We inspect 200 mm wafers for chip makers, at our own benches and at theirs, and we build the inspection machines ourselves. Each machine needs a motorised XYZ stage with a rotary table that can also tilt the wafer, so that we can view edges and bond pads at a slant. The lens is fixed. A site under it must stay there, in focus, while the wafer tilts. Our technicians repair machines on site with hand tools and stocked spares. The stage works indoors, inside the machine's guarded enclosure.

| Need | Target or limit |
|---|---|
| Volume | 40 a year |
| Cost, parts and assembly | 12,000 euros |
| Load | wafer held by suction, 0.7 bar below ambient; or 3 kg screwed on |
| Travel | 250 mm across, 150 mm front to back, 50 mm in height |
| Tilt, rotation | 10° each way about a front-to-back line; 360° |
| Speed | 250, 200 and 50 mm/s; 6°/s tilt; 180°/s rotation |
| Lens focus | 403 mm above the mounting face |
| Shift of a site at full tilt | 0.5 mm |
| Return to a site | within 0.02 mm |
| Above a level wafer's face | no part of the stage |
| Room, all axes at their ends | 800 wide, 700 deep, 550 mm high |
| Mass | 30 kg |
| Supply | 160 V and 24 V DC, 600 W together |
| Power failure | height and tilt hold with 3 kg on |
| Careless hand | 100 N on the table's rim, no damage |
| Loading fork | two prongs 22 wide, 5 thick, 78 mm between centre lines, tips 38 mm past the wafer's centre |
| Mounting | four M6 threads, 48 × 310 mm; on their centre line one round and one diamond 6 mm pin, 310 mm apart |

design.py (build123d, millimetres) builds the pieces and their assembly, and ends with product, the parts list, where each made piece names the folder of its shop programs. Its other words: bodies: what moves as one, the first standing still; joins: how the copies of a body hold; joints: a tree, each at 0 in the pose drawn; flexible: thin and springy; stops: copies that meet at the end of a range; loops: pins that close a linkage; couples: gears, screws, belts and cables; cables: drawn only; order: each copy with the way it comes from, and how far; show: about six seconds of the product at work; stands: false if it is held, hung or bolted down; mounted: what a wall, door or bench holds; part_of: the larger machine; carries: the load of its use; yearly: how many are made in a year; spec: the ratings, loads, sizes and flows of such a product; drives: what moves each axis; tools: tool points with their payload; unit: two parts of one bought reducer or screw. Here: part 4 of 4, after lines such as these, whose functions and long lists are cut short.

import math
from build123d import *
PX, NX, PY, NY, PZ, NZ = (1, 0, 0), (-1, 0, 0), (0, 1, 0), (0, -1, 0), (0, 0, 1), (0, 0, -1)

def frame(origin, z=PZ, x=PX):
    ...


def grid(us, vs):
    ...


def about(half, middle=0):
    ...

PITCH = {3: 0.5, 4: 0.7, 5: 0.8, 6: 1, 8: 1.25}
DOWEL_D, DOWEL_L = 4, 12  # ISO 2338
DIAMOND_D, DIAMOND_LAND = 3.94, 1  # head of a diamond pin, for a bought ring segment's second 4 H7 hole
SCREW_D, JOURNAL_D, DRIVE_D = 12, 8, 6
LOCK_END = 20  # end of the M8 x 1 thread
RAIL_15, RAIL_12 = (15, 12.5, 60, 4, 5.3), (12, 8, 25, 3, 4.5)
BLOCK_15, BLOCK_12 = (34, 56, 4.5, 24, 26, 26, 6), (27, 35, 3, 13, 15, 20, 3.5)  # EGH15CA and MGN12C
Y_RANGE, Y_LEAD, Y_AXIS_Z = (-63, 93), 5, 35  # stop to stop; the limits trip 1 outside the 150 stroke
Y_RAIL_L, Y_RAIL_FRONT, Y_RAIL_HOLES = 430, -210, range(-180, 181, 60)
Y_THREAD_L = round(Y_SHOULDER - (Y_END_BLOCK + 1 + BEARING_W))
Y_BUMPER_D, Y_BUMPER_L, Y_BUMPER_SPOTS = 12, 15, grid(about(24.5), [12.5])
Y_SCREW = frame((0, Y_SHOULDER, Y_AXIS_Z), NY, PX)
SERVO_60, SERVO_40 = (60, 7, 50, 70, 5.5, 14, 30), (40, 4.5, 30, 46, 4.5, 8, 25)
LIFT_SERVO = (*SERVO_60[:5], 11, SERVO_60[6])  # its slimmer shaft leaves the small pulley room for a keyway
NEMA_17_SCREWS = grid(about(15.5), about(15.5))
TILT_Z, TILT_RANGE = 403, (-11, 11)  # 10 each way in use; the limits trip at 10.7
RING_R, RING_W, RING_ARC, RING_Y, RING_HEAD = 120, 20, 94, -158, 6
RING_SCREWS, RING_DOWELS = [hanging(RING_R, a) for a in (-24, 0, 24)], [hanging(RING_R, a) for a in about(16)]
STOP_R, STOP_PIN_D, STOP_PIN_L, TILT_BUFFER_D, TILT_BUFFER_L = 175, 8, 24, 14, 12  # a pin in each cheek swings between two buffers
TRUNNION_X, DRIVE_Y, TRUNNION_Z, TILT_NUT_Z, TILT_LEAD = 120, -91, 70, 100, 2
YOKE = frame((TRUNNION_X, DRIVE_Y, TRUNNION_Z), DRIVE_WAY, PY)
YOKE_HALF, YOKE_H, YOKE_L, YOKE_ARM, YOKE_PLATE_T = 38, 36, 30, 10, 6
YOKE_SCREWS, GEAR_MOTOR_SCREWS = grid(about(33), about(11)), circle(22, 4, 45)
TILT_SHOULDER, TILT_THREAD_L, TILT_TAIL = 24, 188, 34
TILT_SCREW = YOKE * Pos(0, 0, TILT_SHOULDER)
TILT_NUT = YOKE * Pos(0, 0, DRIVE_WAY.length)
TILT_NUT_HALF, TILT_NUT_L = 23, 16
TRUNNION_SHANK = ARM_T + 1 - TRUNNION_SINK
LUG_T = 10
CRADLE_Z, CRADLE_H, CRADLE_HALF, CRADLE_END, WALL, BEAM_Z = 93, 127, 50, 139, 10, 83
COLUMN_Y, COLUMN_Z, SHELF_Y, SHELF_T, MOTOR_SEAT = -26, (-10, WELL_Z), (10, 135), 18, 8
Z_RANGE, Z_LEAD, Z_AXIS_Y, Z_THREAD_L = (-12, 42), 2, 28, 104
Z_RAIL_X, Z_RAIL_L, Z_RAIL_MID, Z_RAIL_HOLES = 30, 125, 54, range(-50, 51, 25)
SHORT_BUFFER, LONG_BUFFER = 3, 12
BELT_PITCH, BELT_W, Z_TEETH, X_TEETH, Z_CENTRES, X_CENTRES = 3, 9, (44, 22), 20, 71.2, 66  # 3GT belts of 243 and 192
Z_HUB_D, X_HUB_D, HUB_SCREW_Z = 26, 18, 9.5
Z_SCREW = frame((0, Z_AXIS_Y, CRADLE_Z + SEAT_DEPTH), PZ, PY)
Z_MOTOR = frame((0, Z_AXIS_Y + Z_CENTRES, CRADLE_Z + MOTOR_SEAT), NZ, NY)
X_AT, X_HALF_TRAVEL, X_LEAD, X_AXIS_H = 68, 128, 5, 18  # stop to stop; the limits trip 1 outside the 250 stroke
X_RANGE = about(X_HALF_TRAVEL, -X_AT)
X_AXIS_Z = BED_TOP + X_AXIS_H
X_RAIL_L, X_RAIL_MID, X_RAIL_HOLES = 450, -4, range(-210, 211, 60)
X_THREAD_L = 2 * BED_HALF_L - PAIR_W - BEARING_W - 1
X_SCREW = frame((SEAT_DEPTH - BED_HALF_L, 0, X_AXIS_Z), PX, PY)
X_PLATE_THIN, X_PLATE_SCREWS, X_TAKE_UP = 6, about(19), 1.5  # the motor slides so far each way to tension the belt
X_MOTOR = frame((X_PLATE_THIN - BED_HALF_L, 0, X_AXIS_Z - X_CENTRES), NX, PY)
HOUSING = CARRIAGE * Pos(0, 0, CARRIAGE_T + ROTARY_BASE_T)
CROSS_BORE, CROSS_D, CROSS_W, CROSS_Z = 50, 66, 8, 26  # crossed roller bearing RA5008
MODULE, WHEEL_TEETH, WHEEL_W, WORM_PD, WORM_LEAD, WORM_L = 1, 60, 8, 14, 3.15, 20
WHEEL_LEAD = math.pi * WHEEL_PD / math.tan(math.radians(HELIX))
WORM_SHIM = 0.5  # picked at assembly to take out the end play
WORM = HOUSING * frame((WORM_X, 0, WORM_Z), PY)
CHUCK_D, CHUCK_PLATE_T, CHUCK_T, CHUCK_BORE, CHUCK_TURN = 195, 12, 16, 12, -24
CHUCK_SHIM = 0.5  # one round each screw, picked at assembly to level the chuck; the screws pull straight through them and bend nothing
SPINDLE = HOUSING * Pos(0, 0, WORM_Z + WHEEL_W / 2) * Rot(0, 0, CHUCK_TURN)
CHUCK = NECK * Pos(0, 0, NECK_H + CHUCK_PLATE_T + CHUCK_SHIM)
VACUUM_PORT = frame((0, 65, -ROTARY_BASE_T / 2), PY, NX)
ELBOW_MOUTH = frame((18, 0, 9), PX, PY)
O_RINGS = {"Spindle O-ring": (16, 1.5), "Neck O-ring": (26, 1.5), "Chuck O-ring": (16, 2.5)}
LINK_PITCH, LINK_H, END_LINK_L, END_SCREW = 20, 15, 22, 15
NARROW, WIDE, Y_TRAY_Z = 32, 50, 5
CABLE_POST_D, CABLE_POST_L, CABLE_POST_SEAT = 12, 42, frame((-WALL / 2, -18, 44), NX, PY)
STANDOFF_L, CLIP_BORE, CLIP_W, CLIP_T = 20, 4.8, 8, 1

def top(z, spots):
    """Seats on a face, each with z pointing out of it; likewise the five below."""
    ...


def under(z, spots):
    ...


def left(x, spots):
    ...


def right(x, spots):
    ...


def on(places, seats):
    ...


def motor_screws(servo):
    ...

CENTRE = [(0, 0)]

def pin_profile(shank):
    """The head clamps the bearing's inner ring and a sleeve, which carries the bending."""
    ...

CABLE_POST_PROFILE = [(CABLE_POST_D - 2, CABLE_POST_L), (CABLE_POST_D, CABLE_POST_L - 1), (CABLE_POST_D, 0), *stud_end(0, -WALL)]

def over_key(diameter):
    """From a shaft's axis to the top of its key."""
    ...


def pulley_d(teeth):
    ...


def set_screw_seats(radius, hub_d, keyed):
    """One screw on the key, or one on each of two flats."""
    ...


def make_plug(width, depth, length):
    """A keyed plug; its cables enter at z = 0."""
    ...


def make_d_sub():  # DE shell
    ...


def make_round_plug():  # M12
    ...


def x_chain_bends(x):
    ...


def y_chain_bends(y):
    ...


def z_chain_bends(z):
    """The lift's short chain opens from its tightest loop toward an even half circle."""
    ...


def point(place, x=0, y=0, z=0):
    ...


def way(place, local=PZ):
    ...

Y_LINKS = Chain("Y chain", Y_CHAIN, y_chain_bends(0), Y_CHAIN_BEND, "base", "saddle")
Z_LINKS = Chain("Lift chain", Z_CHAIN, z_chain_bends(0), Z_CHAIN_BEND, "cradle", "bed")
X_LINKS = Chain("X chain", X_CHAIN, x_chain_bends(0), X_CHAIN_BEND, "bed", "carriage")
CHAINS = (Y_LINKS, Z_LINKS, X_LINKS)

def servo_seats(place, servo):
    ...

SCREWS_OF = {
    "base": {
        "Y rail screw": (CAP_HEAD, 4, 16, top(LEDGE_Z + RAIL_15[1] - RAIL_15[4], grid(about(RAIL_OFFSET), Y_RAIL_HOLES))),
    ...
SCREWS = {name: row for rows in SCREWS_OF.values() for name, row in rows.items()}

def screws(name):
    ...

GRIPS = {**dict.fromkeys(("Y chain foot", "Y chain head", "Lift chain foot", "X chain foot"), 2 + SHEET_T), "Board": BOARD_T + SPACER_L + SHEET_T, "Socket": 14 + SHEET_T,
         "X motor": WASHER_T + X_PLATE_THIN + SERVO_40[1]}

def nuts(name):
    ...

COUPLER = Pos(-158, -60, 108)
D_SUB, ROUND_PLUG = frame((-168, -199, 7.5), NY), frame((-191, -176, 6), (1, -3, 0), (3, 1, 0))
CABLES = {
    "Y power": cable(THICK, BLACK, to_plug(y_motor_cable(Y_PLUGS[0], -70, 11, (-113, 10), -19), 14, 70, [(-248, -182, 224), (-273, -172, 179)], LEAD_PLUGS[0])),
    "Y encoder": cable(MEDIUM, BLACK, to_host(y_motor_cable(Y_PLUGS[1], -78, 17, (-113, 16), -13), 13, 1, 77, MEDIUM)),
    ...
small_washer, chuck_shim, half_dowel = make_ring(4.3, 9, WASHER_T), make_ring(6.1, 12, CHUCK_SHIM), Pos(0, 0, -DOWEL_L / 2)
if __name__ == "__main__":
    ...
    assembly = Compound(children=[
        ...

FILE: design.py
        COUPLER * make_plug(20, 14, 28),  # Sensor coupler-1
        D_SUB * make_d_sub(),  # D-sub plug-1
        ROUND_PLUG * make_round_plug(),  # Round plug-1

        *screws("Y rail screw"),  # Y rail screw
        *screws("Y support screw"),  # Y support screw
        *screws("Y cap screw"),  # Y cap screw
        *screws("Y plate screw"),  # Y plate screw
        *screws("Y motor screw"),  # Y motor screw
        *screws("Front stop screw"),  # Front stop screw
        *screws("Y buffer screw"),  # Y buffer screw
        *screws("Y sensor screw"),  # Y sensor screw
        *screws("Y tray screw"),  # Y tray screw
        *screws("Y chain foot screw"),  # Y chain foot screw
        *screws("Y nut screw"),  # Y nut screw
        *screws("Saddle screw"),  # Saddle screw
        *screws("Riser screw"),  # Riser screw
        *screws("Upright screw"),  # Upright screw
        *screws("Arm screw"),  # Arm screw
        *screws("Tilt buffer screw"),  # Tilt buffer screw
        *screws("Trunnion screw"),  # Trunnion screw
        *screws("Y flag screw"),  # Y flag screw
        *screws("Tilt sensor screw"),  # Tilt sensor screw
        *screws("Y bracket screw"),  # Y bracket screw
        *screws("Y chain head screw"),  # Y chain head screw
        *screws("Tilt cap screw"),  # Tilt cap screw
        *screws("Yoke screw"),  # Yoke screw
        *screws("Tilt motor screw"),  # Tilt motor screw
        *screws("Collar set screw"),  # Collar set screw
        *screws("Tilt nut screw"),  # Tilt nut screw
        *screws("Z rail screw"),  # Z rail screw
        *screws("Z cap screw"),  # Z cap screw
        *screws("Z motor screw"),  # Z motor screw
        *screws("Side screw"),  # Side screw
        *screws("Lug screw"),  # Lug screw
        *screws("Cheek screw"),  # Cheek screw
        *screws("Ring screw"),  # Ring screw
        *screws("Tilt flag screw"),  # Tilt flag screw
        *screws("Z sensor screw"),  # Z sensor screw
        *screws("Z tray screw"),  # Z tray screw
        *screws("Junction screw"),  # Junction screw
        *screws("Board screw"),  # Board screw
        *screws("Standoff screw"),  # Standoff screw
        *screws("Clip screw"),  # Clip screw
        *screws("Lift chain foot screw"),  # Lift chain foot screw
        *screws("Z screw set screw"),  # Z screw set screw
        *screws("Z motor set screw"),  # Z motor set screw
        *screws("Web screw"),  # Web screw
        *screws("Nut block screw"),  # Nut block screw
        *screws("Z block screw"),  # Z block screw
        *screws("Z nut screw"),  # Z nut screw
        *screws("Bed screw"),  # Bed screw
        *screws("X rail screw"),  # X rail screw
        *screws("X cap screw"),  # X cap screw
        *screws("X plate screw"),  # X plate screw
        *screws("X end screw"),  # X end screw
        *screws("X motor screw"),  # X motor screw
        *screws("X sensor screw"),  # X sensor screw
        *screws("Z flag screw"),  # Z flag screw
        *screws("X tray screw"),  # X tray screw
        *screws("Holder screw"),  # Holder screw
        *screws("X chain foot screw"),  # X chain foot screw
        *screws("Lift chain head screw"),  # Lift chain head screw
        *screws("X screw set screw"),  # X screw set screw
        *screws("X motor set screw"),  # X motor set screw
        *screws("X nut screw"),  # X nut screw
        *screws("Carriage screw"),  # Carriage screw
        *screws("Rotary base screw"),  # Rotary base screw
        *screws("Housing screw"),  # Housing screw
        *screws("Collar screw"),  # Collar screw
        *screws("Spring plug"),  # Spring plug
        *screws("Grease plug"),  # Grease plug
        *screws("Adapter screw"),  # Adapter screw
        *screws("Theta motor screw"),  # Theta motor screw
        *screws("Post screw"),  # Post screw
        *screws("Home sensor screw"),  # Home sensor screw
        *screws("Chain arm long screw"),  # Chain arm long screw
        *screws("Chain arm screw"),  # Chain arm screw
        *screws("X chain head screw"),  # X chain head screw
        *screws("X flag screw"),  # X flag screw
        *screws("Plug bracket screw"),  # Plug bracket screw
        *screws("Socket screw"),  # Socket screw
        *screws("Wheel screw"),  # Wheel screw
        *screws("Neck screw"),  # Neck screw
        *screws("Home dog"),  # Home dog
        *screws("Chuck plate screw"),  # Chuck plate screw
        *screws("Chuck screw"),  # Chuck screw
        *nuts("Y chain foot"),  # Y chain foot nut
        *nuts("Y chain head"),  # Y chain head nut
        *nuts("Lift chain foot"),  # Lift chain foot nut
        *nuts("X chain foot"),  # X chain foot nut
        *nuts("Board"),  # Board nut
        *nuts("Socket"),  # Socket nut
        *nuts("X motor"),  # X motor nut
        *[seat * small_washer for seat in servo_seats(Z_MOTOR, SERVO_60)],  # Z motor washer
        *[seat * small_washer for seat in on(X_MOTOR, top(X_PLATE_THIN, motor_screws(SERVO_40)))],  # X motor washer
    ])


# ---------------------------------------------------------------- product

def made(material, finish, *names):
    return {name: {"folder": name.lower().replace(" ", "_"), "material": material, "finish": finish} for name in names}


def bought(what, material, finish, grams, threads=()):
    return {"bought": what, "material": material, "finish": finish, "grams": grams, **({"threads": list(threads)} if threads else {})}


def threads(seats, size, depth, male=False, pitch=None):
    return [{"male": male, "d": size, "pitch": pitch or PITCH[size], "from": point(seat), "to": point(seat, z=-depth)} for seat in seats]


def guide(axis, what, sizes, rail, grams):
    holes = top(sizes[3], grid(about(sizes[4] / 2), about(sizes[5] / 2)))
    return {f"{axis} rail": bought(what, "steel", "steel", grams[0]), f"{axis} guide block": bought(what, "steel", "steel", grams[1], threads(holes, rail[3], sizes[6]))}


def ball_screw(axis, lead, length, grams, end=""):
    what = f"ball screw {SCREW_D} x {lead}, C5, {length} long, preloaded flange nut, ends machined{end}"
    return {f"{axis} ball screw": bought(what, "steel", "steel", grams, LOCK_THREAD), f"{axis} ball nut": bought(what, "steel", "steel", 135)}


def motor(axis, what, grams, holes=()):
    return {f"{axis} motor": bought(what, "steel", "black paint", grams[0], threads(top(0, holes), 3, 5)), f"{axis} motor rotor": bought(what, "steel", "steel", grams[1])}


def bearing(name, what, grams=None):
    return {f"{name} {ring} ring": bought(what, "bearing steel 100Cr6", "steel", grams[k]) if grams else {"bought": what} for k, ring in enumerate(("inner", "outer"))}


def pulley(teeth, bore, hub_d, grams, keyed=False):
    reach, inside = (hub_d or pulley_d(teeth)) / 2, over_key(bore) + 0.2 if keyed else bore / 2
    what = f"timing pulley 3GT, {teeth} teeth, bore {bore} with {'keyway' if keyed else 'two set screws'}"
    return bought(what, "aluminium", "aluminium", grams, threads(set_screw_seats(reach, hub_d, keyed), 4, reach - inside))


def chain_pieces(name, width, grams):
    what = f"drag chain {LINK_H} x {width}, pitch {LINK_PITCH}, with end links and strain-relief clamps"
    return {f"{name} {part}": bought(what, "PA6-GF30", "black plastic", grams) for part in ("fixed end", "link", "moving end")}


def copies(name, *numbers):
    return [f"{name}-{k}" for k in numbers]


def every(name, count):
    return copies(name, *range(1, count + 1))


def ones(*names):
    return [f"{name}-1" for name in names]


def twos(*names):
    return [copy for name in names for copy in every(name, 2)]


def rings(name, number=1):
    return [f"{name} inner ring-{number}", f"{name} outer ring-{number}"]


def put(what, side=None, travel=60):
    what = [what] if isinstance(what, str) else what
    return {"put": what, "from": list(side), "travel": travel} if side else {"put": what}


def each(name, sides, travel=60):
    return [put(f"{name}-{k + 1}", side, travel) for k, side in enumerate(sides)]


def fasten(*names):
    """One step for each set of screws that are driven the same way."""
    steps = []
    for name in names:
        _, _, length, seats = SCREWS[name]
        sides = [way(seat) for seat in seats]
        for side in [side for k, side in enumerate(sides) if side not in sides[:k]]:
            steps.append(put([f"{name}-{k + 1}" for k in range(len(seats)) if sides[k] == side], side, length + 12))
    return steps


def fixed_end(axis, number, place):
    side = way(place, NZ)
    return [put(rings("Thrust pair", number), side), put(f"Locknut-{number}", side), put(f"Bearing cap-{number}", side), *fasten(f"{axis} cap screw")]


def floating_end(axis, number, place):
    side = way(place)
    return [put(f"{axis} end block-1", side), put(rings("End bearing", number), side), put(f"Circlip-{number}", side)]


def bolt(name):
    seats = SCREWS[f"{name} screw"][3]
    return [*fasten(f"{name} screw"), put(every(f"{name} nut", len(seats)), way(seats[0], NZ), 15)]


def with_end_link(holder, link, side, fixing, way_in, travel=80):
    """A chain's end link is screwed to its holder on the bench."""
    return [{"group": holder, "steps": [put(f"{holder}-1"), put(f"{link}-1", side), *fixing]}, put(f"@{holder}", way_in, travel)]


def chain_steps(chain):  # the links snap together
    return [{"put": [link], "in_place": "opened"} for link in chain.copies[1:-1]]


def belt_drive(axis, side, shafts=("screw", "motor")):
    """The belt is looped round the loose flanged pulleys, and slides on together with them."""
    steps = [put([f"{axis} {shaft} pulley-1" for shaft in shafts]), {"put": [f"{axis} belt-1"], "in_place": "wound"}]
    return [{"group": f"{axis} belt drive", "steps": steps}, put(f"@{axis} belt drive", side), *fasten(*[f"{axis} {shaft} set screw" for shaft in shafts])]


def upright_group(number, side):
    rollers, buffers, inward = range(3 * number - 2, 3 * number + 1), (2 * number - 1, 2 * number), [-c for c in side]
    return [put([f"Ring segment-{number}", *copies("Vee roller", *rollers)]), put(f"Upright-{number}", side),
            put(copies("Roller washer", *rollers), side), put(copies("Roller nut", *rollers), side),
            put(copies("Tilt buffer", *buffers), inward), put(copies("Tilt buffer screw", *buffers), inward, 32)]


def pinned(name, count, sides):
    """Half of the pins go in from each of two sides."""
    pins = every(name, count)
    return [put(pins[:count // 2], sides[0], 30), put(pins[count // 2:], sides[1], 30)]


def pressed(name, holders):
    return [[f"{name}-{k + 1}", holder, "press"] for k, holder in enumerate(holders)]


def hinge(name, fixed, moving, place, **more):
    return {"name": name, "type": "hinge", "on": fixed, "moves": moving, "at": point(place), "axis": way(place), **more}


def show(*stations):
    moves, here = [], dict.fromkeys(("X", "Y", "Z", "tilt", "theta"), 0)
    for goal, seconds in stations:
        goal = {**here, **goal}
        count = max(1, *(math.ceil(abs(goal[axis] - here[axis]) / LINK_PITCH) for axis in "XY"))
        for k in range(1, count + 1):
            pose = {axis: round(here[axis] + (goal[axis] - here[axis]) * k / count, 3) for axis in here}
            pose |= X_LINKS.rolled(x_chain_bends(pose["X"]), (6, 13)) | Y_LINKS.rolled(y_chain_bends(pose["Y"]), (6, 10)) | Z_LINKS.rolled(z_chain_bends(pose["Z"]), (3, 5))
            moves.append({"move": pose, "seconds": round(seconds / count, 2), "steady": count > 1})
        here = goal
    return moves


BODIES = {  # plugs and ties hang on their cables, and count to the nearest body
    "base": ones("Y base"),
    "Y screw": [*ones("Y ball screw", "Y coupling", "Y motor rotor", "Thrust pair inner ring", "Locknut", "End bearing inner ring", "Circlip")],
    "saddle": [*ones("Saddle", "Sensor coupler", "Y ball nut", "Y nut bracket", "Y flag", "Y chain bracket", "Y chain moving end"), *every("Y guide block", 4),
               *twos("Riser", "Upright", "Trunnion arm", "Trunnion block", "Trunnion bearing outer ring", "Tilt sensor"), *ones("Tilt plug", "Tilt encoder plug"),
               *every("Riser dowel", 4), *every("Upright dowel", 4), *every("Tilt buffer", 4), *every("Vee roller", 6), *every("Roller washer", 6), *every("Roller nut", 6)],
    "yoke": [*ones("Yoke", "Yoke plate", "Tilt motor"), *twos("Trunnion pin", "Trunnion sleeve", "Trunnion bearing inner ring"), "Thrust pair outer ring-2", "Bearing cap-2"],
    "tilt screw": [*ones("Tilt lead screw", "Tilt coupling", "Tilt motor rotor", "Stop collar"), "Thrust pair inner ring-2", "Locknut-2"],
    "tilt nut": [*ones("Tilt lead nut", "Tilt nut block"), *twos("Nut pin", "Lug sleeve", "Lug bearing inner ring")],
    "cradle": [*twos("Side plate", "Cheek", "Ring segment", "Tilt lug", "Lug bearing outer ring", "Z rail", "Lift buffer", "Z sensor", "Board spacer", "Tilt stop pin"),
               *[copy for name in ("Cheek", "Column", "Shelf") for copy in every(f"{name} dowel", 4)], *twos("Ring dowel", "Ring diamond pin"), *ones("Clip standoff", "Cable clip"),
               *ones("Lift column", "Lift shelf", "Cable post", "Z motor", "Z belt", "Tilt flag", "Junction plate", "Junction board", "Lift chain tray", "Lift chain fixed end"),
               *every("Z motor washer", 4), "Thrust pair outer ring-3", "Bearing cap-3"],
    "Z screw": [*ones("Z lead screw", "Z screw pulley", "Z screw key"), "Thrust pair inner ring-3", "Locknut-3"],
    "Z rotor": ones("Z motor rotor", "Z motor pulley", "Z motor key"),
    "bed": [*ones("X bed", "Lift carriage", "Lift nut block", "Z lead nut", "X drive plate", "X end block", "X motor", "X belt", "Lift flag", "X chain tray",
                  "Lift chain moving end", "X chain fixed end"), *every("X motor washer", 4), *twos("Lift web", "Bed dowel", "X rail", "X buffer"), *every("Z guide block", 4),
            *every("X sensor", 3), *copies("Lift buffer", 3, 4), "Thrust pair outer ring-4", "Bearing cap-4", "End bearing outer ring-2"],
    "X screw": [*ones("X ball screw", "X screw pulley"), "Thrust pair inner ring-4", "Locknut-4", "End bearing inner ring-2", "Circlip-2"],
    "X rotor": ones("X motor rotor", "X motor pulley"),
    "carriage": [*ones("X carriage", "X ball nut", "X nut bracket", "X flag", "Rotary base", "Rotary housing", "Crossed roller outer ring", "Collar", "Lip seal", "Stem seal", "Vacuum elbow", "Worm shim",
                       "Worm shoe", "Worm spring", "Worm nose bearing outer ring", "Worm bearing outer ring", "Motor adapter", "Theta motor", "Home post", "Home sensor", "Chain arm",
                       "Plug bracket", "Sensor socket", "X chain moving end"), *every("X guide block", 4), *twos("Carriage dowel", "Housing dowel"), "Lead tie-1"],
    "worm": ones("Worm", "Worm nose bearing inner ring", "Worm bearing inner ring", "Theta coupling", "Theta motor rotor"),
    "chuck": ones("Spindle", "Worm wheel", "Crossed roller inner ring", "Neck", "Chuck plate", "Chuck", *O_RINGS) + every("Chuck shim", 3),
    **{body: [link] for chain in CHAINS for body, link in zip(chain.bodies[1:-1], chain.copies[1:-1])},
}
for body, rows in SCREWS_OF.items():
    BODIES[body] += [copy for name, row in rows.items() for copy in every(name, len(row[3]))]
    BODIES[body] += [copy for name in GRIPS if f"{name} screw" in rows for copy in every(f"{name} nut", len(rows[f"{name} screw"][3]))]

UP_SCREW, DOWN_SCREW = way(YOKE), way(YOKE, NZ)
ORDER = [
    put("Y base-1"), put(twos("Y rail", "Y buffer"), PZ), *fasten("Y rail screw", "Y buffer screw"), *pinned("Y bumper", 4, (PY, NY)),
    put(copies("Y guide block", 1, 3), NY, 140), put(copies("Y guide block", 2, 4), PY, 230),
    put(every("Front stop", 2), NY), *fasten("Front stop screw"),
    put(every("Y sensor", 3), PZ), *fasten("Y sensor screw"),
    {"group": "Y drive", "steps": [
        put(ones("Y ball screw", "Y ball nut")), put("Y nut bracket-1", NY, 260), *fasten("Y nut screw"), put("Y thrust block-1", PY),
        *fixed_end("Y", 1, Y_SCREW), *floating_end("Y", 1, Y_SCREW), put("Y coupling-1", PY)]},
    put("@Y drive", PZ), *fasten("Y support screw"),
    put("Y motor plate-1", PY), *fasten("Y plate screw"), put(ones("Y motor", "Y motor rotor"), PY), *fasten("Y motor screw"),
    *with_end_link("Y chain tray", "Y chain fixed end", PZ, bolt("Y chain foot"), NX), *fasten("Y tray screw"),
    put("Harness holder-1", NX), *fasten("Holder screw"),
    {"group": "saddle", "steps": [
        put("Saddle-1"), put(every("Riser dowel", 4), PZ), put(every("Riser", 2), PZ), *fasten("Riser screw"), *pinned("Upright dowel", 4, (NY, PY)),
        put(every("Trunnion arm", 2), PZ, 120), *fasten("Arm screw"),
        put("Y flag-1", NX), *fasten("Y flag screw")]},
    put("@saddle", PZ), *fasten("Saddle screw"),

    {"group": "tilt drive", "steps": [
        put(ones("Tilt lead screw", "Tilt lead nut")), put("Tilt nut block-1", DOWN_SCREW, 170), *fasten("Tilt nut screw"),
        put("Yoke-1", DOWN_SCREW), *fixed_end("Tilt", 2, TILT_SCREW), put("Tilt coupling-1", DOWN_SCREW),
        {"group": "tilt motor", "steps": [put("Yoke plate-1"), put(ones("Tilt motor", "Tilt motor rotor"), DOWN_SCREW), *fasten("Tilt motor screw")]},
        put("@tilt motor", DOWN_SCREW), *fasten("Yoke screw"), put("Stop collar-1", UP_SCREW), *fasten("Collar set screw"),
        *each("Trunnion block", (NY, PY)), *each("Trunnion sleeve", (NY, PY)),
        put(rings("Trunnion bearing", 1), NY), put(rings("Trunnion bearing", 2), PY), *each("Trunnion pin", (NY, PY)),
        *each("Tilt lug", (NY, PY)), *each("Lug sleeve", (NY, PY)),
        put(rings("Lug bearing", 1), NY), put(rings("Lug bearing", 2), PY), *each("Nut pin", (NY, PY))]},
    put("@tilt drive", PZ, 130), *fasten("Trunnion screw"),

    {"group": "cradle", "steps": [
        put("Lift column-1"), *pinned("Column dowel", 4, (NX, PX)), put(every("Z rail", 2), PY), *fasten("Z rail screw"),
        put(copies("Z guide block", 2, 4), PZ, 110), put(copies("Z guide block", 1, 3), NZ),
        {"group": "lift carriage", "steps": [
            put("Lift carriage-1"), put(every("Lift web", 2), PY), *fasten("Web screw"), put("Lift nut block-1", PY), *fasten("Nut block screw"),
            put(copies("Lift buffer", 3, 4), PZ, 110), put(every("Bed dowel", 2), PZ)]},
        put("@lift carriage", PY), *fasten("Z block screw"), put(ones("Z lead screw", "Z lead nut"), NZ, 130), *fasten("Z nut screw"),
        put("Lift shelf-1", NZ), *pinned("Shelf dowel", 4, (NX, PX)), *each("Side plate", (NX, PX)), *fasten("Side screw"), *fixed_end("Z", 3, Z_SCREW),
        put(ones("Z motor", "Z motor rotor"), PZ, 170), put(every("Z motor washer", 4), PZ, 30), *fasten("Z motor screw"),
        put(ones("Z screw key", "Z motor key"), PX, 20), put("Z screw pulley-1", NZ), *fasten("Z screw set screw"), *belt_drive("Z", NZ, ["motor"]),
        put(copies("Lift buffer", 1, 2), PZ), *with_end_link("Lift chain tray", "Lift chain fixed end", PZ, bolt("Lift chain foot"), NY), *fasten("Z tray screw"),
        *pinned("Cheek dowel", 4, (NY, PY)), *each("Cheek", (NY, PY)), *fasten("Cheek screw"),
        *pinned("Ring dowel", 2, (NY, PY)), *pinned("Ring diamond pin", 2, (NY, PY)), *pinned("Tilt stop pin", 2, (NY, PY)),
        put("Tilt flag-1", PY), *fasten("Tilt flag screw"), put(every("Z sensor", 2), PX), *fasten("Z sensor screw"),
        put("Cable post-1", NX), put("Junction plate-1", NX), *fasten("Junction screw"),
        put(every("Board spacer", 2), PY), put("Junction board-1", PY), *bolt("Board"),
        *fasten("Standoff screw"), put("Clip standoff-1", PY, 15), put("Cable clip-1", PY, 15), *fasten("Clip screw")]},
    put("@cradle", PZ, 170), *fasten("Lug screw"),
    {"group": "front upright", "steps": upright_group(1, NY)}, put("@front upright", NY, 90),
    {"group": "rear upright", "steps": [*upright_group(2, PY), put(every("Tilt sensor", 2), NY), *fasten("Tilt sensor screw")]}, put("@rear upright", PY),
    *fasten("Upright screw", "Ring screw"),

    *with_end_link("X bed", "Lift chain moving end", NZ, fasten("Lift chain head screw"), PZ, 130), *fasten("Bed screw"), *chain_steps(Z_LINKS),
    put("Lift flag-1", PX, 180), *fasten("Z flag screw"), put(every("X rail", 2), PZ, 110), *fasten("X rail screw"),
    put(every("X sensor", 3), PZ, 110), *fasten("X sensor screw"), put(copies("X guide block", 1, 2), PX, 260), put(copies("X guide block", 3, 4), PX, 170),
    {"group": "X drive", "steps": [
        put(ones("X ball screw", "X ball nut")), put("X nut bracket-1", PX, 200), *fasten("X nut screw"), put("X drive plate-1", NX),
        *fixed_end("X", 4, X_SCREW), *floating_end("X", 2, X_SCREW), *each("X buffer", (PX, NX), 30)]},
    put("@X drive", PZ, 170), *fasten("X plate screw", "X end screw"),
    {"put": ones("X motor", "X motor rotor"), "path": [[27, 0, 0], [0, 0, -50], [-170, 0, 0]]},
    *[{"put": [f"X motor screw-{k + 1}"], "path": [[18, 0, 0], [0, math.copysign(80, seat.position.Y), 0]]} for k, seat in enumerate(SCREWS["X motor screw"][3])],
    put(every("X motor washer", 4), NX, 30), put(every("X motor nut", 4), NX, 30), *belt_drive("X", NX),
    put("X carriage-1", PZ, 90), *fasten("Carriage screw"), put("X flag-1", NY, 30), *fasten("X flag screw"), put(every("Carriage dowel", 2), PZ, 80),
    {"group": "rotary base", "steps": [put("Rotary base-1"), put("Stem seal-1", PZ), put("Vacuum elbow-1", PY)]},
    put("@rotary base", PZ, 80), *fasten("Rotary base screw"), put(every("Housing dowel", 2), PZ),

    {"group": "rotary unit", "steps": [
        put("Rotary housing-1"), put(rings("Crossed roller"), PZ), put("Collar-1", PZ), *fasten("Collar screw"), put("Lip seal-1", PZ), put("Worm shoe-1", NZ),
        {"group": "worm", "steps": [put("Worm-1"), put(rings("Worm nose bearing"), NY), put(rings("Worm bearing"), PY)]}, put("@worm", PY, 90), put("Worm shim-1", PY),
        {"group": "spindle", "steps": [put("Spindle-1"), put("Worm wheel-1", NZ), *fasten("Wheel screw")]}, {**put("@spindle", NZ), "lead": WHEEL_LEAD, "at": point(SPINDLE)},
        put("Spindle O-ring-1", PZ), put("Neck-1", PZ), *fasten("Neck screw", "Home dog"),
        put("Worm spring-1", PX, 30), *fasten("Spring plug", "Grease plug"),
        {"group": "theta motor", "steps": [
            put(ones("Theta motor", "Theta motor rotor")), put("Theta coupling-1", NY), put("Motor adapter-1", NY), *fasten("Theta motor screw")]},
        put("@theta motor", PY), *fasten("Adapter screw")]},
    put("@rotary unit", PZ, 80), *fasten("Housing screw"),
    put("Home post-1", PZ, 110), *fasten("Post screw"), put("Home sensor-1", PZ), *fasten("Home sensor screw"),
    put("Plug bracket-1", PX, 30), *fasten("Plug bracket screw"), put("Sensor socket-1", PZ, 110), *bolt("Socket"),
    *with_end_link("Chain arm", "X chain moving end", NZ, fasten("X chain head screw"), PZ, 130), *fasten("Chain arm long screw", "Chain arm screw"),
    *with_end_link("X chain tray", "X chain fixed end", PZ, bolt("X chain foot"), PY), *fasten("X tray screw"), *chain_steps(X_LINKS),
    *with_end_link("Y chain bracket", "Y chain moving end", NZ, bolt("Y chain head"), NX), *fasten("Y bracket screw"), *chain_steps(Y_LINKS),
    put("Neck O-ring-1", PZ), put("Chuck plate-1", PZ), *fasten("Chuck plate screw"),
    put("Chuck O-ring-1", PZ), put(every("Chuck shim", 3), PZ), put("Chuck-1", PZ), *fasten("Chuck screw"),
    put(ones("Host plug", "Signal plug", "Lead plug", "Stepper plug", "D-sub plug", "Round plug", "Sensor coupler"), NY, 200), put(ones("Tilt plug", "Tilt encoder plug"), PX),
    {"put": ones("Holder cable tie", "Upper cable tie", "Lower cable tie", "Lead tie"), "in_place": "tied"},
]

ALUMINIUM, SHEET_ALUMINIUM, STAINLESS = "aluminium 6061-T6", "aluminium 5052-H32", "stainless steel 303"
SENSOR = bought("slotted photo sensor 24 V 15 mA, 5 mm slot, normally closed, with lead", "PBT-GF30", "black plastic", 4)
RING_GUIDE = f"curved vee guide R{RING_R}: hardened ring segment with two dowel holes, three stud rollers, the upper one eccentric to set the play"
LEAD_SCREW = f"lead screw Tr{SCREW_D} x {TILT_LEAD}, {TILT_THREAD_L} long, low-backlash bronze flange nut, ends machined, in PTFE grease"
LIFT_SCREW = f"lead screw Tr{SCREW_D} x {Z_LEAD}, {Z_THREAD_L} long, low-backlash bronze flange nut, ends machined, with keyway, in PTFE grease"
# Each dowel is pressed into the piece named here, and slips into the other
DOWELS = {"Bed dowel": 2 * ones("Lift carriage"), "Carriage dowel": 2 * ones("X carriage"), "Housing dowel": 2 * ones("Rotary base"), "Riser dowel": 4 * ones("Saddle"),
          "Upright dowel": copies("Riser", 1, 1, 2, 2), "Ring dowel": twos("Cheek"), "Cheek dowel": copies("Side plate", 1, 2, 2, 1),
          "Column dowel": 4 * ones("Lift column"), "Shelf dowel": 4 * ones("Lift shelf")}
LOCK_THREAD = threads(under(-LOCK_END, CENTRE), 8, 8, True, 1)

product = {
    "name": "Five-axis wafer stage",
    "yearly": 40,
    "pieces": {
        **made(ALUMINIUM, "aluminium", "Y base", "Y end block", "Y thrust block", "Bearing cap", "Y motor plate", "Y buffer", "Y nut bracket", "Saddle", "Riser", "Upright",
               "Trunnion arm", "Yoke", "Yoke plate", "Tilt nut block", "Tilt lug", "Cheek", "Side plate", "Lift column", "Lift shelf", "Lift carriage", "Lift web",
               "Lift nut block", "X bed", "X drive plate", "X end block", "X nut bracket", "X carriage", "Spindle", "Chain arm"),
        **made(ALUMINIUM, "black anodised", "Trunnion block", "Rotary base", "Rotary housing", "Collar", "Motor adapter", "Neck", "Chuck plate", "Chuck", "Home post"),
        **made(STAINLESS, "stainless steel", "Trunnion pin", "Nut pin", "Cable post"),
        **made("case-hardening steel 16MnCr5", "steel", "Worm"),
        **made("phosphor bronze", "bronze", "Worm wheel", "Worm shoe"),
        **made("spring steel", "steel", "Worm spring"),
        **made("acetal (POM)", "white plastic", "Front stop"),
        **made("stainless steel 304", "stainless steel", "X flag", "Y flag", "Lift flag", "Tilt flag"),
        **made("stainless steel 304", "black paint", "Plug bracket"),
        **made(SHEET_ALUMINIUM, "aluminium", "Y chain tray", "X chain tray", "Lift chain tray", "Junction plate", "Harness holder"),
        **made(SHEET_ALUMINIUM, "black paint", "Y chain bracket"),
        **made("FR4", "green plastic", "Junction board"),
        **guide("Y", f"linear guide size 15, rail {Y_RAIL_L} long with two sealed blocks", BLOCK_15, RAIL_15, (512, 150)),
        **guide("X", f"linear guide size 15, rail {X_RAIL_L} long with two sealed blocks", BLOCK_15, RAIL_15, (540, 150)),
        **guide("Z", f"linear guide MGN12, rail {Z_RAIL_L} long with two blocks", BLOCK_12, RAIL_12, (80, 34)),
        **ball_screw("Y", Y_LEAD, Y_THREAD_L, 365), **ball_screw("X", X_LEAD, X_THREAD_L, 385, ", with two flats"),
        "Z lead screw": bought(LIFT_SCREW, "steel", "steel", 95, LOCK_THREAD), "Z lead nut": bought(LIFT_SCREW, "phosphor bronze", "bronze", 80),
        "Tilt lead screw": bought(LEAD_SCREW, "steel", "steel", 175, LOCK_THREAD), "Tilt lead nut": bought(LEAD_SCREW, "phosphor bronze", "bronze", 80),
        **motor("Y", "AC servo motor 200 W 160 V 1.5 A, 0.64 N m, with encoder", (740, 60)),
        **motor("Z", "AC servo motor 200 W 160 V 1.5 A, 0.64 N m, with keyed 11 mm shaft, 24 V spring brake and absolute encoder", (1163, 37)),
        **motor("X", "AC servo motor 100 W 160 V 0.9 A, 0.32 N m, with two flats and encoder", (382, 18)),
        **motor("Tilt", "DC gear motor 24 V 40 W 2.4 A, 28 mm, 5.3:1, 0.24 N m, with encoder", (300, 9), GEAR_MOTOR_SCREWS),
        **motor("Theta", "stepper motor NEMA 17, 48 long, 24 V 2 A, 0.59 N m, with encoder", (400, 5), NEMA_17_SCREWS),
        **bearing("Thrust pair", "angular-contact ball bearing pair 708A DF, 8 x 22 x 14, preloaded", (8, 16)),
        **bearing("Crossed roller", "crossed roller bearing RA5008, 50 x 66 x 8, preloaded", (33, 47)),
        **bearing("End bearing", "BEARING 608"), **bearing("Trunnion bearing", "BEARING 608"), **bearing("Lug bearing", "BEARING 688"),
        **bearing("Worm bearing", "BEARING 626"), **bearing("Worm nose bearing", "BEARING 696"),
        "Ring segment": bought(RING_GUIDE, "steel", "steel", 265, threads(under(RING_Y + CRADLE_END + WALL, RING_SCREWS), 4, 9)),
        "Vee roller": bought(RING_GUIDE, "steel", "steel", 60, threads(top(14, CENTRE), 8, 8, True, 1)),
        "Y coupling": bought("flexible clamp coupling 30 x 30, bores 14 and 6", "aluminium", "aluminium", 45),
        "Tilt coupling": bought("flexible clamp coupling 19 x 24, bores 6 and 6", "aluminium", "aluminium", 14),
        "Theta coupling": bought("flexible clamp coupling 15 x 20, bores 5 and 6", "aluminium", "aluminium", 8),
        "Z screw pulley": pulley(Z_TEETH[0], DRIVE_D, 0, 33, keyed=True), "Z motor pulley": pulley(Z_TEETH[1], LIFT_SERVO[5], Z_HUB_D, 15, keyed=True),
        "Z screw key": bought("parallel key DIN 6885 A 2 x 2 x 10", "steel", "steel", 0.3), "Z motor key": bought("parallel key DIN 6885 A 4 x 4 x 16", "steel", "steel", 2),
        "X screw pulley": pulley(X_TEETH, DRIVE_D, X_HUB_D, 12), "X motor pulley": pulley(X_TEETH, SERVO_40[5], X_HUB_D, 11),
        "Z belt": bought("timing belt 243-3GT-9", "rubber CR", "black rubber", 6), "X belt": bought("timing belt 192-3GT-9", "rubber CR", "black rubber", 4),
        "Stop collar": bought("shaft collar 8 x 22 x 12", "steel", "stainless steel", 30, threads(right(11, [(0, 6)]), 4, 7)),
        "Lip seal": bought("radial lip seal 55 x 63 x 5", "rubber NBR", "black rubber", 7),
        "Stem seal": bought("radial lip seal 8 x 12 x 3", "rubber NBR", "black rubber", 0.4),
        **{name: bought(f"O-ring {bore} x {cord}", "rubber NBR", "black rubber", 0.2) for name, (bore, cord) in O_RINGS.items()},
        "Vacuum elbow": bought("push-in swivel elbow M8 for 4 mm tube, with sealing ring", "brass", "chrome", 9, threads(top(0, CENTRE), 8, 8, True)),
        "Worm shim": bought(f"shim ring DIN 988 13 x 19 x {WORM_SHIM}", "steel", "steel", 0.6),
        "Chuck shim": bought(f"shim ring DIN 988 6 x 12 x {CHUCK_SHIM}", "stainless steel 304", "stainless steel", 0.3),
        "Circlip": {**bought("circlip DIN 471 8 x 0.8", "spring steel", "blackened steel", 0.2), "flexible": True},
        "Lift buffer": bought(f"urethane buffer 8 x {SHORT_BUFFER} on an M3 stud", "TPU", "black rubber", 1, threads(top(0, CENTRE), 3, 6, True)),
        "X buffer": bought(f"urethane buffer 8 x {LONG_BUFFER} on an M3 stud", "TPU", "grey plastic", 2, threads(top(0, CENTRE), 3, 6, True)),
        "Y bumper": bought(f"urethane buffer {Y_BUMPER_D} x {Y_BUMPER_L}, 90 Shore A, on an M4 stud", "TPU", "black rubber", 4, threads(top(0, CENTRE), 4, 8, True)),
        "Tilt buffer": bought(f"urethane bush {TILT_BUFFER_D} x {TILT_BUFFER_L}, 90 Shore A, on a steel sleeve for M5", "TPU", "black rubber", 4),
        **dict.fromkeys(("Y sensor", "Tilt sensor", "Z sensor", "X sensor"), SENSOR),
        "Home sensor": bought("inductive proximity sensor 24 V 10 mA, 2.5 mm range, with lead", "PBT-GF30", "black plastic", 6),
        "Sensor socket": bought("keyed 3-pole connector pair, screw mount", "PA6", "black plastic", 8),
        **chain_pieces("Y chain", WIDE, 4), **chain_pieces("Lift chain", NARROW, 3), **chain_pieces("X chain", NARROW, 3),
        "Trunnion sleeve": bought("spacer sleeve 8 x 12 x 15", "steel", "steel", 7), "Lug sleeve": bought("spacer sleeve 8 x 11 x 6", "steel", "steel", 2),
        "Board spacer": bought("spacer sleeve 3.2 x 6 x 6", "brass", "brass", 1),
        "Clip standoff": bought(f"hexagon standoff M3 x {STANDOFF_L}, tapped through", "brass", "brass", 3, threads(top(STANDOFF_L, CENTRE), 3, STANDOFF_L)),
        "Cable clip": bought(f"P-clip {CLIP_BORE} for M3", "PA6", "black plastic", 0.4),
        **dict.fromkeys(("Upper cable tie", "Lower cable tie", "Holder cable tie"), {**bought("cable tie 5 mm", "PA6", "white plastic", 1), "flexible": True}),
        "Lead tie": bought("cable tie 2.5 mm", "PA6", "white plastic", 0.03),
        "Sensor coupler": bought("keyed 8-pole in-line plug and socket", "PA6", "grey plastic", 8),
        # No two plugs are alike, so none goes into another's socket
        "Host plug": bought("keyed 18-pole power plug, 4.2 mm pitch, 250 V 9 A", "PA6", "#d8d0b8 plastic", 14),
        "Signal plug": bought("keyed 44-pole signal plug, 2 mm pitch, 50 V 2 A", "PA6", "#d8d0b8 plastic", 8),
        "Lead plug": bought("keyed 6-pole motor plug, 4.2 mm pitch, 250 V 9 A", "PA6", "dark grey plastic", 7),
        "Stepper plug": bought("keyed 4-pole plug, one row, 3.96 mm pitch, 50 V 5 A", "PA6", "dark grey plastic", 5),
        "Tilt plug": bought("keyed 2-pole in-line plug and socket 50 V 5 A", "PA6", "black plastic", 1.5),
        "Tilt encoder plug": bought("keyed 6-pole in-line plug and socket, 1.25 mm pitch, 50 V 1 A", "PA6", "black plastic", 1.5),
        "D-sub plug": bought("D-sub plug DE-9 with hood", "ABS", "grey plastic", 18),
        "Round plug": bought("M12 plug, 8 poles", "PA6", "dark grey plastic", 9),
        **dict.fromkeys(("Locknut", "Roller nut"), {"bought": "ISO4035 M8x1"}), "Roller washer": {"bought": "ISO7089 M8"},
        **dict.fromkeys(("Z motor washer", "X motor washer"), {"bought": "ISO7089 M4"}),
        **{f"{name} nut": {"bought": f"ISO4032 M{SCREWS[name + ' screw'][1]}", "finish": "stainless steel"} for name in GRIPS},
        **{name: {"bought": f"ISO2338 {DOWEL_D}x{DOWEL_L}"} for name in DOWELS},
        "Ring diamond pin": bought(f"diamond locating pin, shank {DOWEL_D} m6, head {DIAMOND_D}, {DOWEL_L} long, hardened", "steel", "steel", 1),
        "Tilt stop pin": {"bought": f"ISO2338 {STOP_PIN_D}x{STOP_PIN_L}"},
        **{name: {"bought": f"{standard} M{size}x{length}", "finish": "stainless steel"} for name, (standard, size, length, _) in SCREWS.items()},
    },
    "bodies": BODIES,
    "joins": [  # locknuts, pivot pins, set screws and the wheel's screws also take thread locker, which is not listed
        *[[f"{axis} coupling-1", shaft, "clamp"] for axis, driven in (("Y", "Y ball screw-1"), ("Tilt", "Tilt lead screw-1"), ("Theta", "Worm-1"))
          for shaft in (driven, f"{axis} motor rotor-1")],
        ["Circlip-1", "Y ball screw-1", "snap"], ["Circlip-2", "X ball screw-1", "snap"],
        *[[f"{part}-{k}", f"{seat}-{k}", "press"] for k in (1, 2) for part, seat in (("Trunnion bearing outer ring", "Trunnion block"), ("Lug bearing outer ring", "Tilt lug"))],
        *[join for name, holders in DOWELS.items() for join in pressed(name, holders)], *pressed("Ring diamond pin", twos("Cheek")), *pressed("Tilt stop pin", twos("Cheek")),
        ["Worm bearing inner ring-1", "Worm-1", "press"], ["Worm nose bearing inner ring-1", "Worm-1", "press"],
        ["Lip seal-1", "Collar-1", "press"], ["Stem seal-1", "Rotary base-1", "press"],
    ],
    "joints": [
        {"name": "Y", "type": "slide", "on": "base", "moves": "saddle", "at": [0, 0, Y_AXIS_Z], "axis": PY, "range": Y_RANGE},
        hinge("tilt", "saddle", "cradle", frame((0, 0, TILT_Z), PY), range=TILT_RANGE),
        {"name": "Z", "type": "slide", "on": "cradle", "moves": "bed", "at": [0, COLUMN_Y + WALL, CRADLE_Z + Z_RAIL_MID], "axis": PZ, "range": Z_RANGE},
        {"name": "X", "type": "slide", "on": "bed", "moves": "carriage", "at": [X_AT, 0, X_AXIS_Z], "axis": PX, "range": X_RANGE},
        hinge("theta", "carriage", "chuck", HOUSING * Pos(0, 0, CROSS_Z + CROSS_W / 2)),
        hinge("Y screw", "base", "Y screw", Y_SCREW), hinge("Z screw", "cradle", "Z screw", Z_SCREW), hinge("X screw", "bed", "X screw", X_SCREW),
        hinge("Z rotor", "cradle", "Z rotor", frame(Z_MOTOR.position)), hinge("X rotor", "bed", "X rotor", frame(X_MOTOR.position, PX, PY)),
        hinge("worm", "carriage", "worm", WORM),
        hinge("yoke", "saddle", "yoke", frame(YOKE.position, PY), range=[-4, 16]), hinge("tilt screw", "yoke", "tilt screw", TILT_SCREW),
        {"name": "tilt nut", "type": "slide", "on": "yoke", "moves": "tilt nut", "at": point(TILT_NUT), "axis": UP_SCREW, "range": [-53, 58]},
        *[joint for chain in CHAINS for joint in chain.joints()],
    ],
    "loops": [{"between": ["tilt nut", "cradle"], "at": point(TILT_NUT), "axis": PY}, *[{"between": chain.bodies[-2:], **chain.pins()[-1]} for chain in CHAINS]],
    "couples": [
        *[{"follows": f"{axis} screw", "drive": axis, "ratio": ratio, "between": ones(f"{axis} {kind} screw", f"{axis} {kind} nut"), "unit": True}
          for axis, kind, ratio in (("Y", "ball", 360 / Y_LEAD), ("Z", "lead", -360 / Z_LEAD), ("X", "ball", -360 / X_LEAD))],
        *[{"follows": f"{axis} rotor", "drive": f"{axis} screw", "between": ones(f"{axis} motor pulley", f"{axis} screw pulley"), "belt": f"{axis} belt-1"} for axis in "ZX"],
        {"follows": "tilt screw", "drive": "tilt nut", "ratio": -360 / TILT_LEAD, "between": ones("Tilt lead screw", "Tilt lead nut"), "unit": True},
        {"follows": "worm", "drive": "theta", "ratio": -WHEEL_TEETH, "between": ones("Worm", "Worm wheel")},
    ],
    "stops": [
        {"joint": "Y", "at": Y_RANGE[0], "between": ["Y nut bracket-1", "Y bumper-1"]}, {"joint": "Y", "at": Y_RANGE[1], "between": ["Y nut bracket-1", "Y bumper-3"]},
        {"joint": "tilt", "at": TILT_RANGE[0], "between": ["Tilt stop pin-1", "Tilt buffer-2"]}, {"joint": "tilt", "at": TILT_RANGE[1], "between": ["Tilt stop pin-1", "Tilt buffer-1"]},
        {"joint": "Z", "at": Z_RANGE[0], "between": ["X bed-1", "Lift buffer-1"]}, {"joint": "Z", "at": Z_RANGE[1], "between": ["Lift buffer-3", "Side plate-1"]},
        {"joint": "X", "at": X_RANGE[0], "between": ["X carriage-1", "X buffer-1"]}, {"joint": "X", "at": X_RANGE[1], "between": ["X carriage-1", "X buffer-2"]},
    ],
    "drives": [  # the controller's current limits leave Y, tilt, Z and X no peak above the rating
        {"joint": "Y", "by": ones("Y motor", "Y motor rotor"), "rated": 420, "peak": 420, "speed": 200},
        {"joint": "tilt", "by": ones("Tilt motor", "Tilt motor rotor"), "rated": 38, "peak": 38, "speed": 6},  # its screw locks itself
        {"joint": "Z", "by": ones("Z motor", "Z motor rotor"), "rated": 450, "peak": 450, "speed": 50, "brake": True},
        {"joint": "X", "by": ones("X motor", "X motor rotor"), "rated": 340, "peak": 340, "speed": 250},
        {"joint": "theta", "by": ones("Theta motor", "Theta motor rotor"), "rated": 4, "peak": 8, "speed": 180},  # about 2 N m at top speed
    ],
    "tools": [{"on": "Chuck-1", "at": point(CHUCK, z=CHUCK_T), "payload_kg": 3}],
    # Supplies, fuses, amplifiers, controller and emergency stop are in the host's cabinet; the harness ends in its plugs.
    # 160 V servo bus, 2.7 A: Y, Z and X amplifiers, which the controller limits to 0.9 A each; cables "Y power" and "Z power", 0.5 mm2, and "X power", 0.25 mm2, each with earth.
    # 24 V drive rail, 4.8 A: H-bridge, limited to 2.4 A, by "tilt power"; stepper driver 2 A by "theta power", 0.25 mm2; brake output 0.4 A by two cores of "Z power".
    # 5 V from each amplifier, 0.2 A: its encoder, by the shielded cables "Y encoder", "Z encoder", "X encoder", "tilt encoder" and "theta encoder".
    # All leads in the drag chains are continuous-flex cables for a bend radius of five diameters.
    # Plugs: Z, X and tilt power with the brake in the host plug (12 poles used); four encoders and five sensors in the signal plug (39, and 4 shields).
    # 24 V sensor rail, 0.2 A: the Y and tilt sensors by their own leads; the Z, X and home sensors by the junction board and the cable "sensors".
    # Earth reaches base, cradle and bed by their motors' cables, and saddle and carriage by the leads "saddle earth" and "carriage earth".
    # The tube "vacuum" goes to the host's valve and vacuum switch; 0.7 bar holds a wafer down with 8 N. Heavier work is screwed into the chuck's three M6 threads.
    # The emergency stop opens the servo bus and the 24 V drive rail, so the lift's spring brake closes; tilt screw and worm lock themselves.
    "cables": list(CABLES.values()),
    "order": ORDER,
    "show": show(({"X": -193, "Y": -60, "Z": -10}, 1), ({"Z": 40, "theta": 24}, 1.5), ({"Z": 0, "theta": 200}, 1.5), ({"X": -68, "Y": 90, "tilt": 10}, 1.7),
                 ({"X": 57, "tilt": -10, "theta": 360}, 3.4), ({"X": 0, "Y": 0, "tilt": 0}, 1.7)),
    "carries": [{"on": ["Chuck-1"], "newtons": 30}],
    # Screws, belts and cradle are open; the host's enclosure guards them.
    "stands": False, "mounted": ["Y base-1"], "part_of": "wafer inspection machine",
    "spec": {"grams": 23500, "volts": 160, "watts": 600,
             "flows": [{"of": "air", "bar": 0.7, "in": point(HOUSING * VACUUM_PORT * ELBOW_MOUTH, z=-2), "out": point(CHUCK, z=CHUCK_T - 2), "bore": 2.5}]},  # bar below ambient
}
for pin, profile in (("Trunnion pin", pin_profile(TRUNNION_SHANK)), ("Nut pin", pin_profile(LUG_T + 1)), ("Cable post", CABLE_POST_PROFILE)):
    product["pieces"][pin]["threads"] = threads(top(profile[-3][1], CENTRE), 8, profile[-3][1] - profile[-1][1], male=True)
product["pieces"]["Side plate"]["threads"] = threads([CABLE_POST_SEAT], 8, WALL)
for holder, half in (("Yoke", YOKE_HALF), ("Tilt nut block", TILT_NUT_HALF)):
    product["pieces"][holder]["threads"] = threads(left(-half, CENTRE) + right(half, CENTRE), 8, YOKE_ARM)
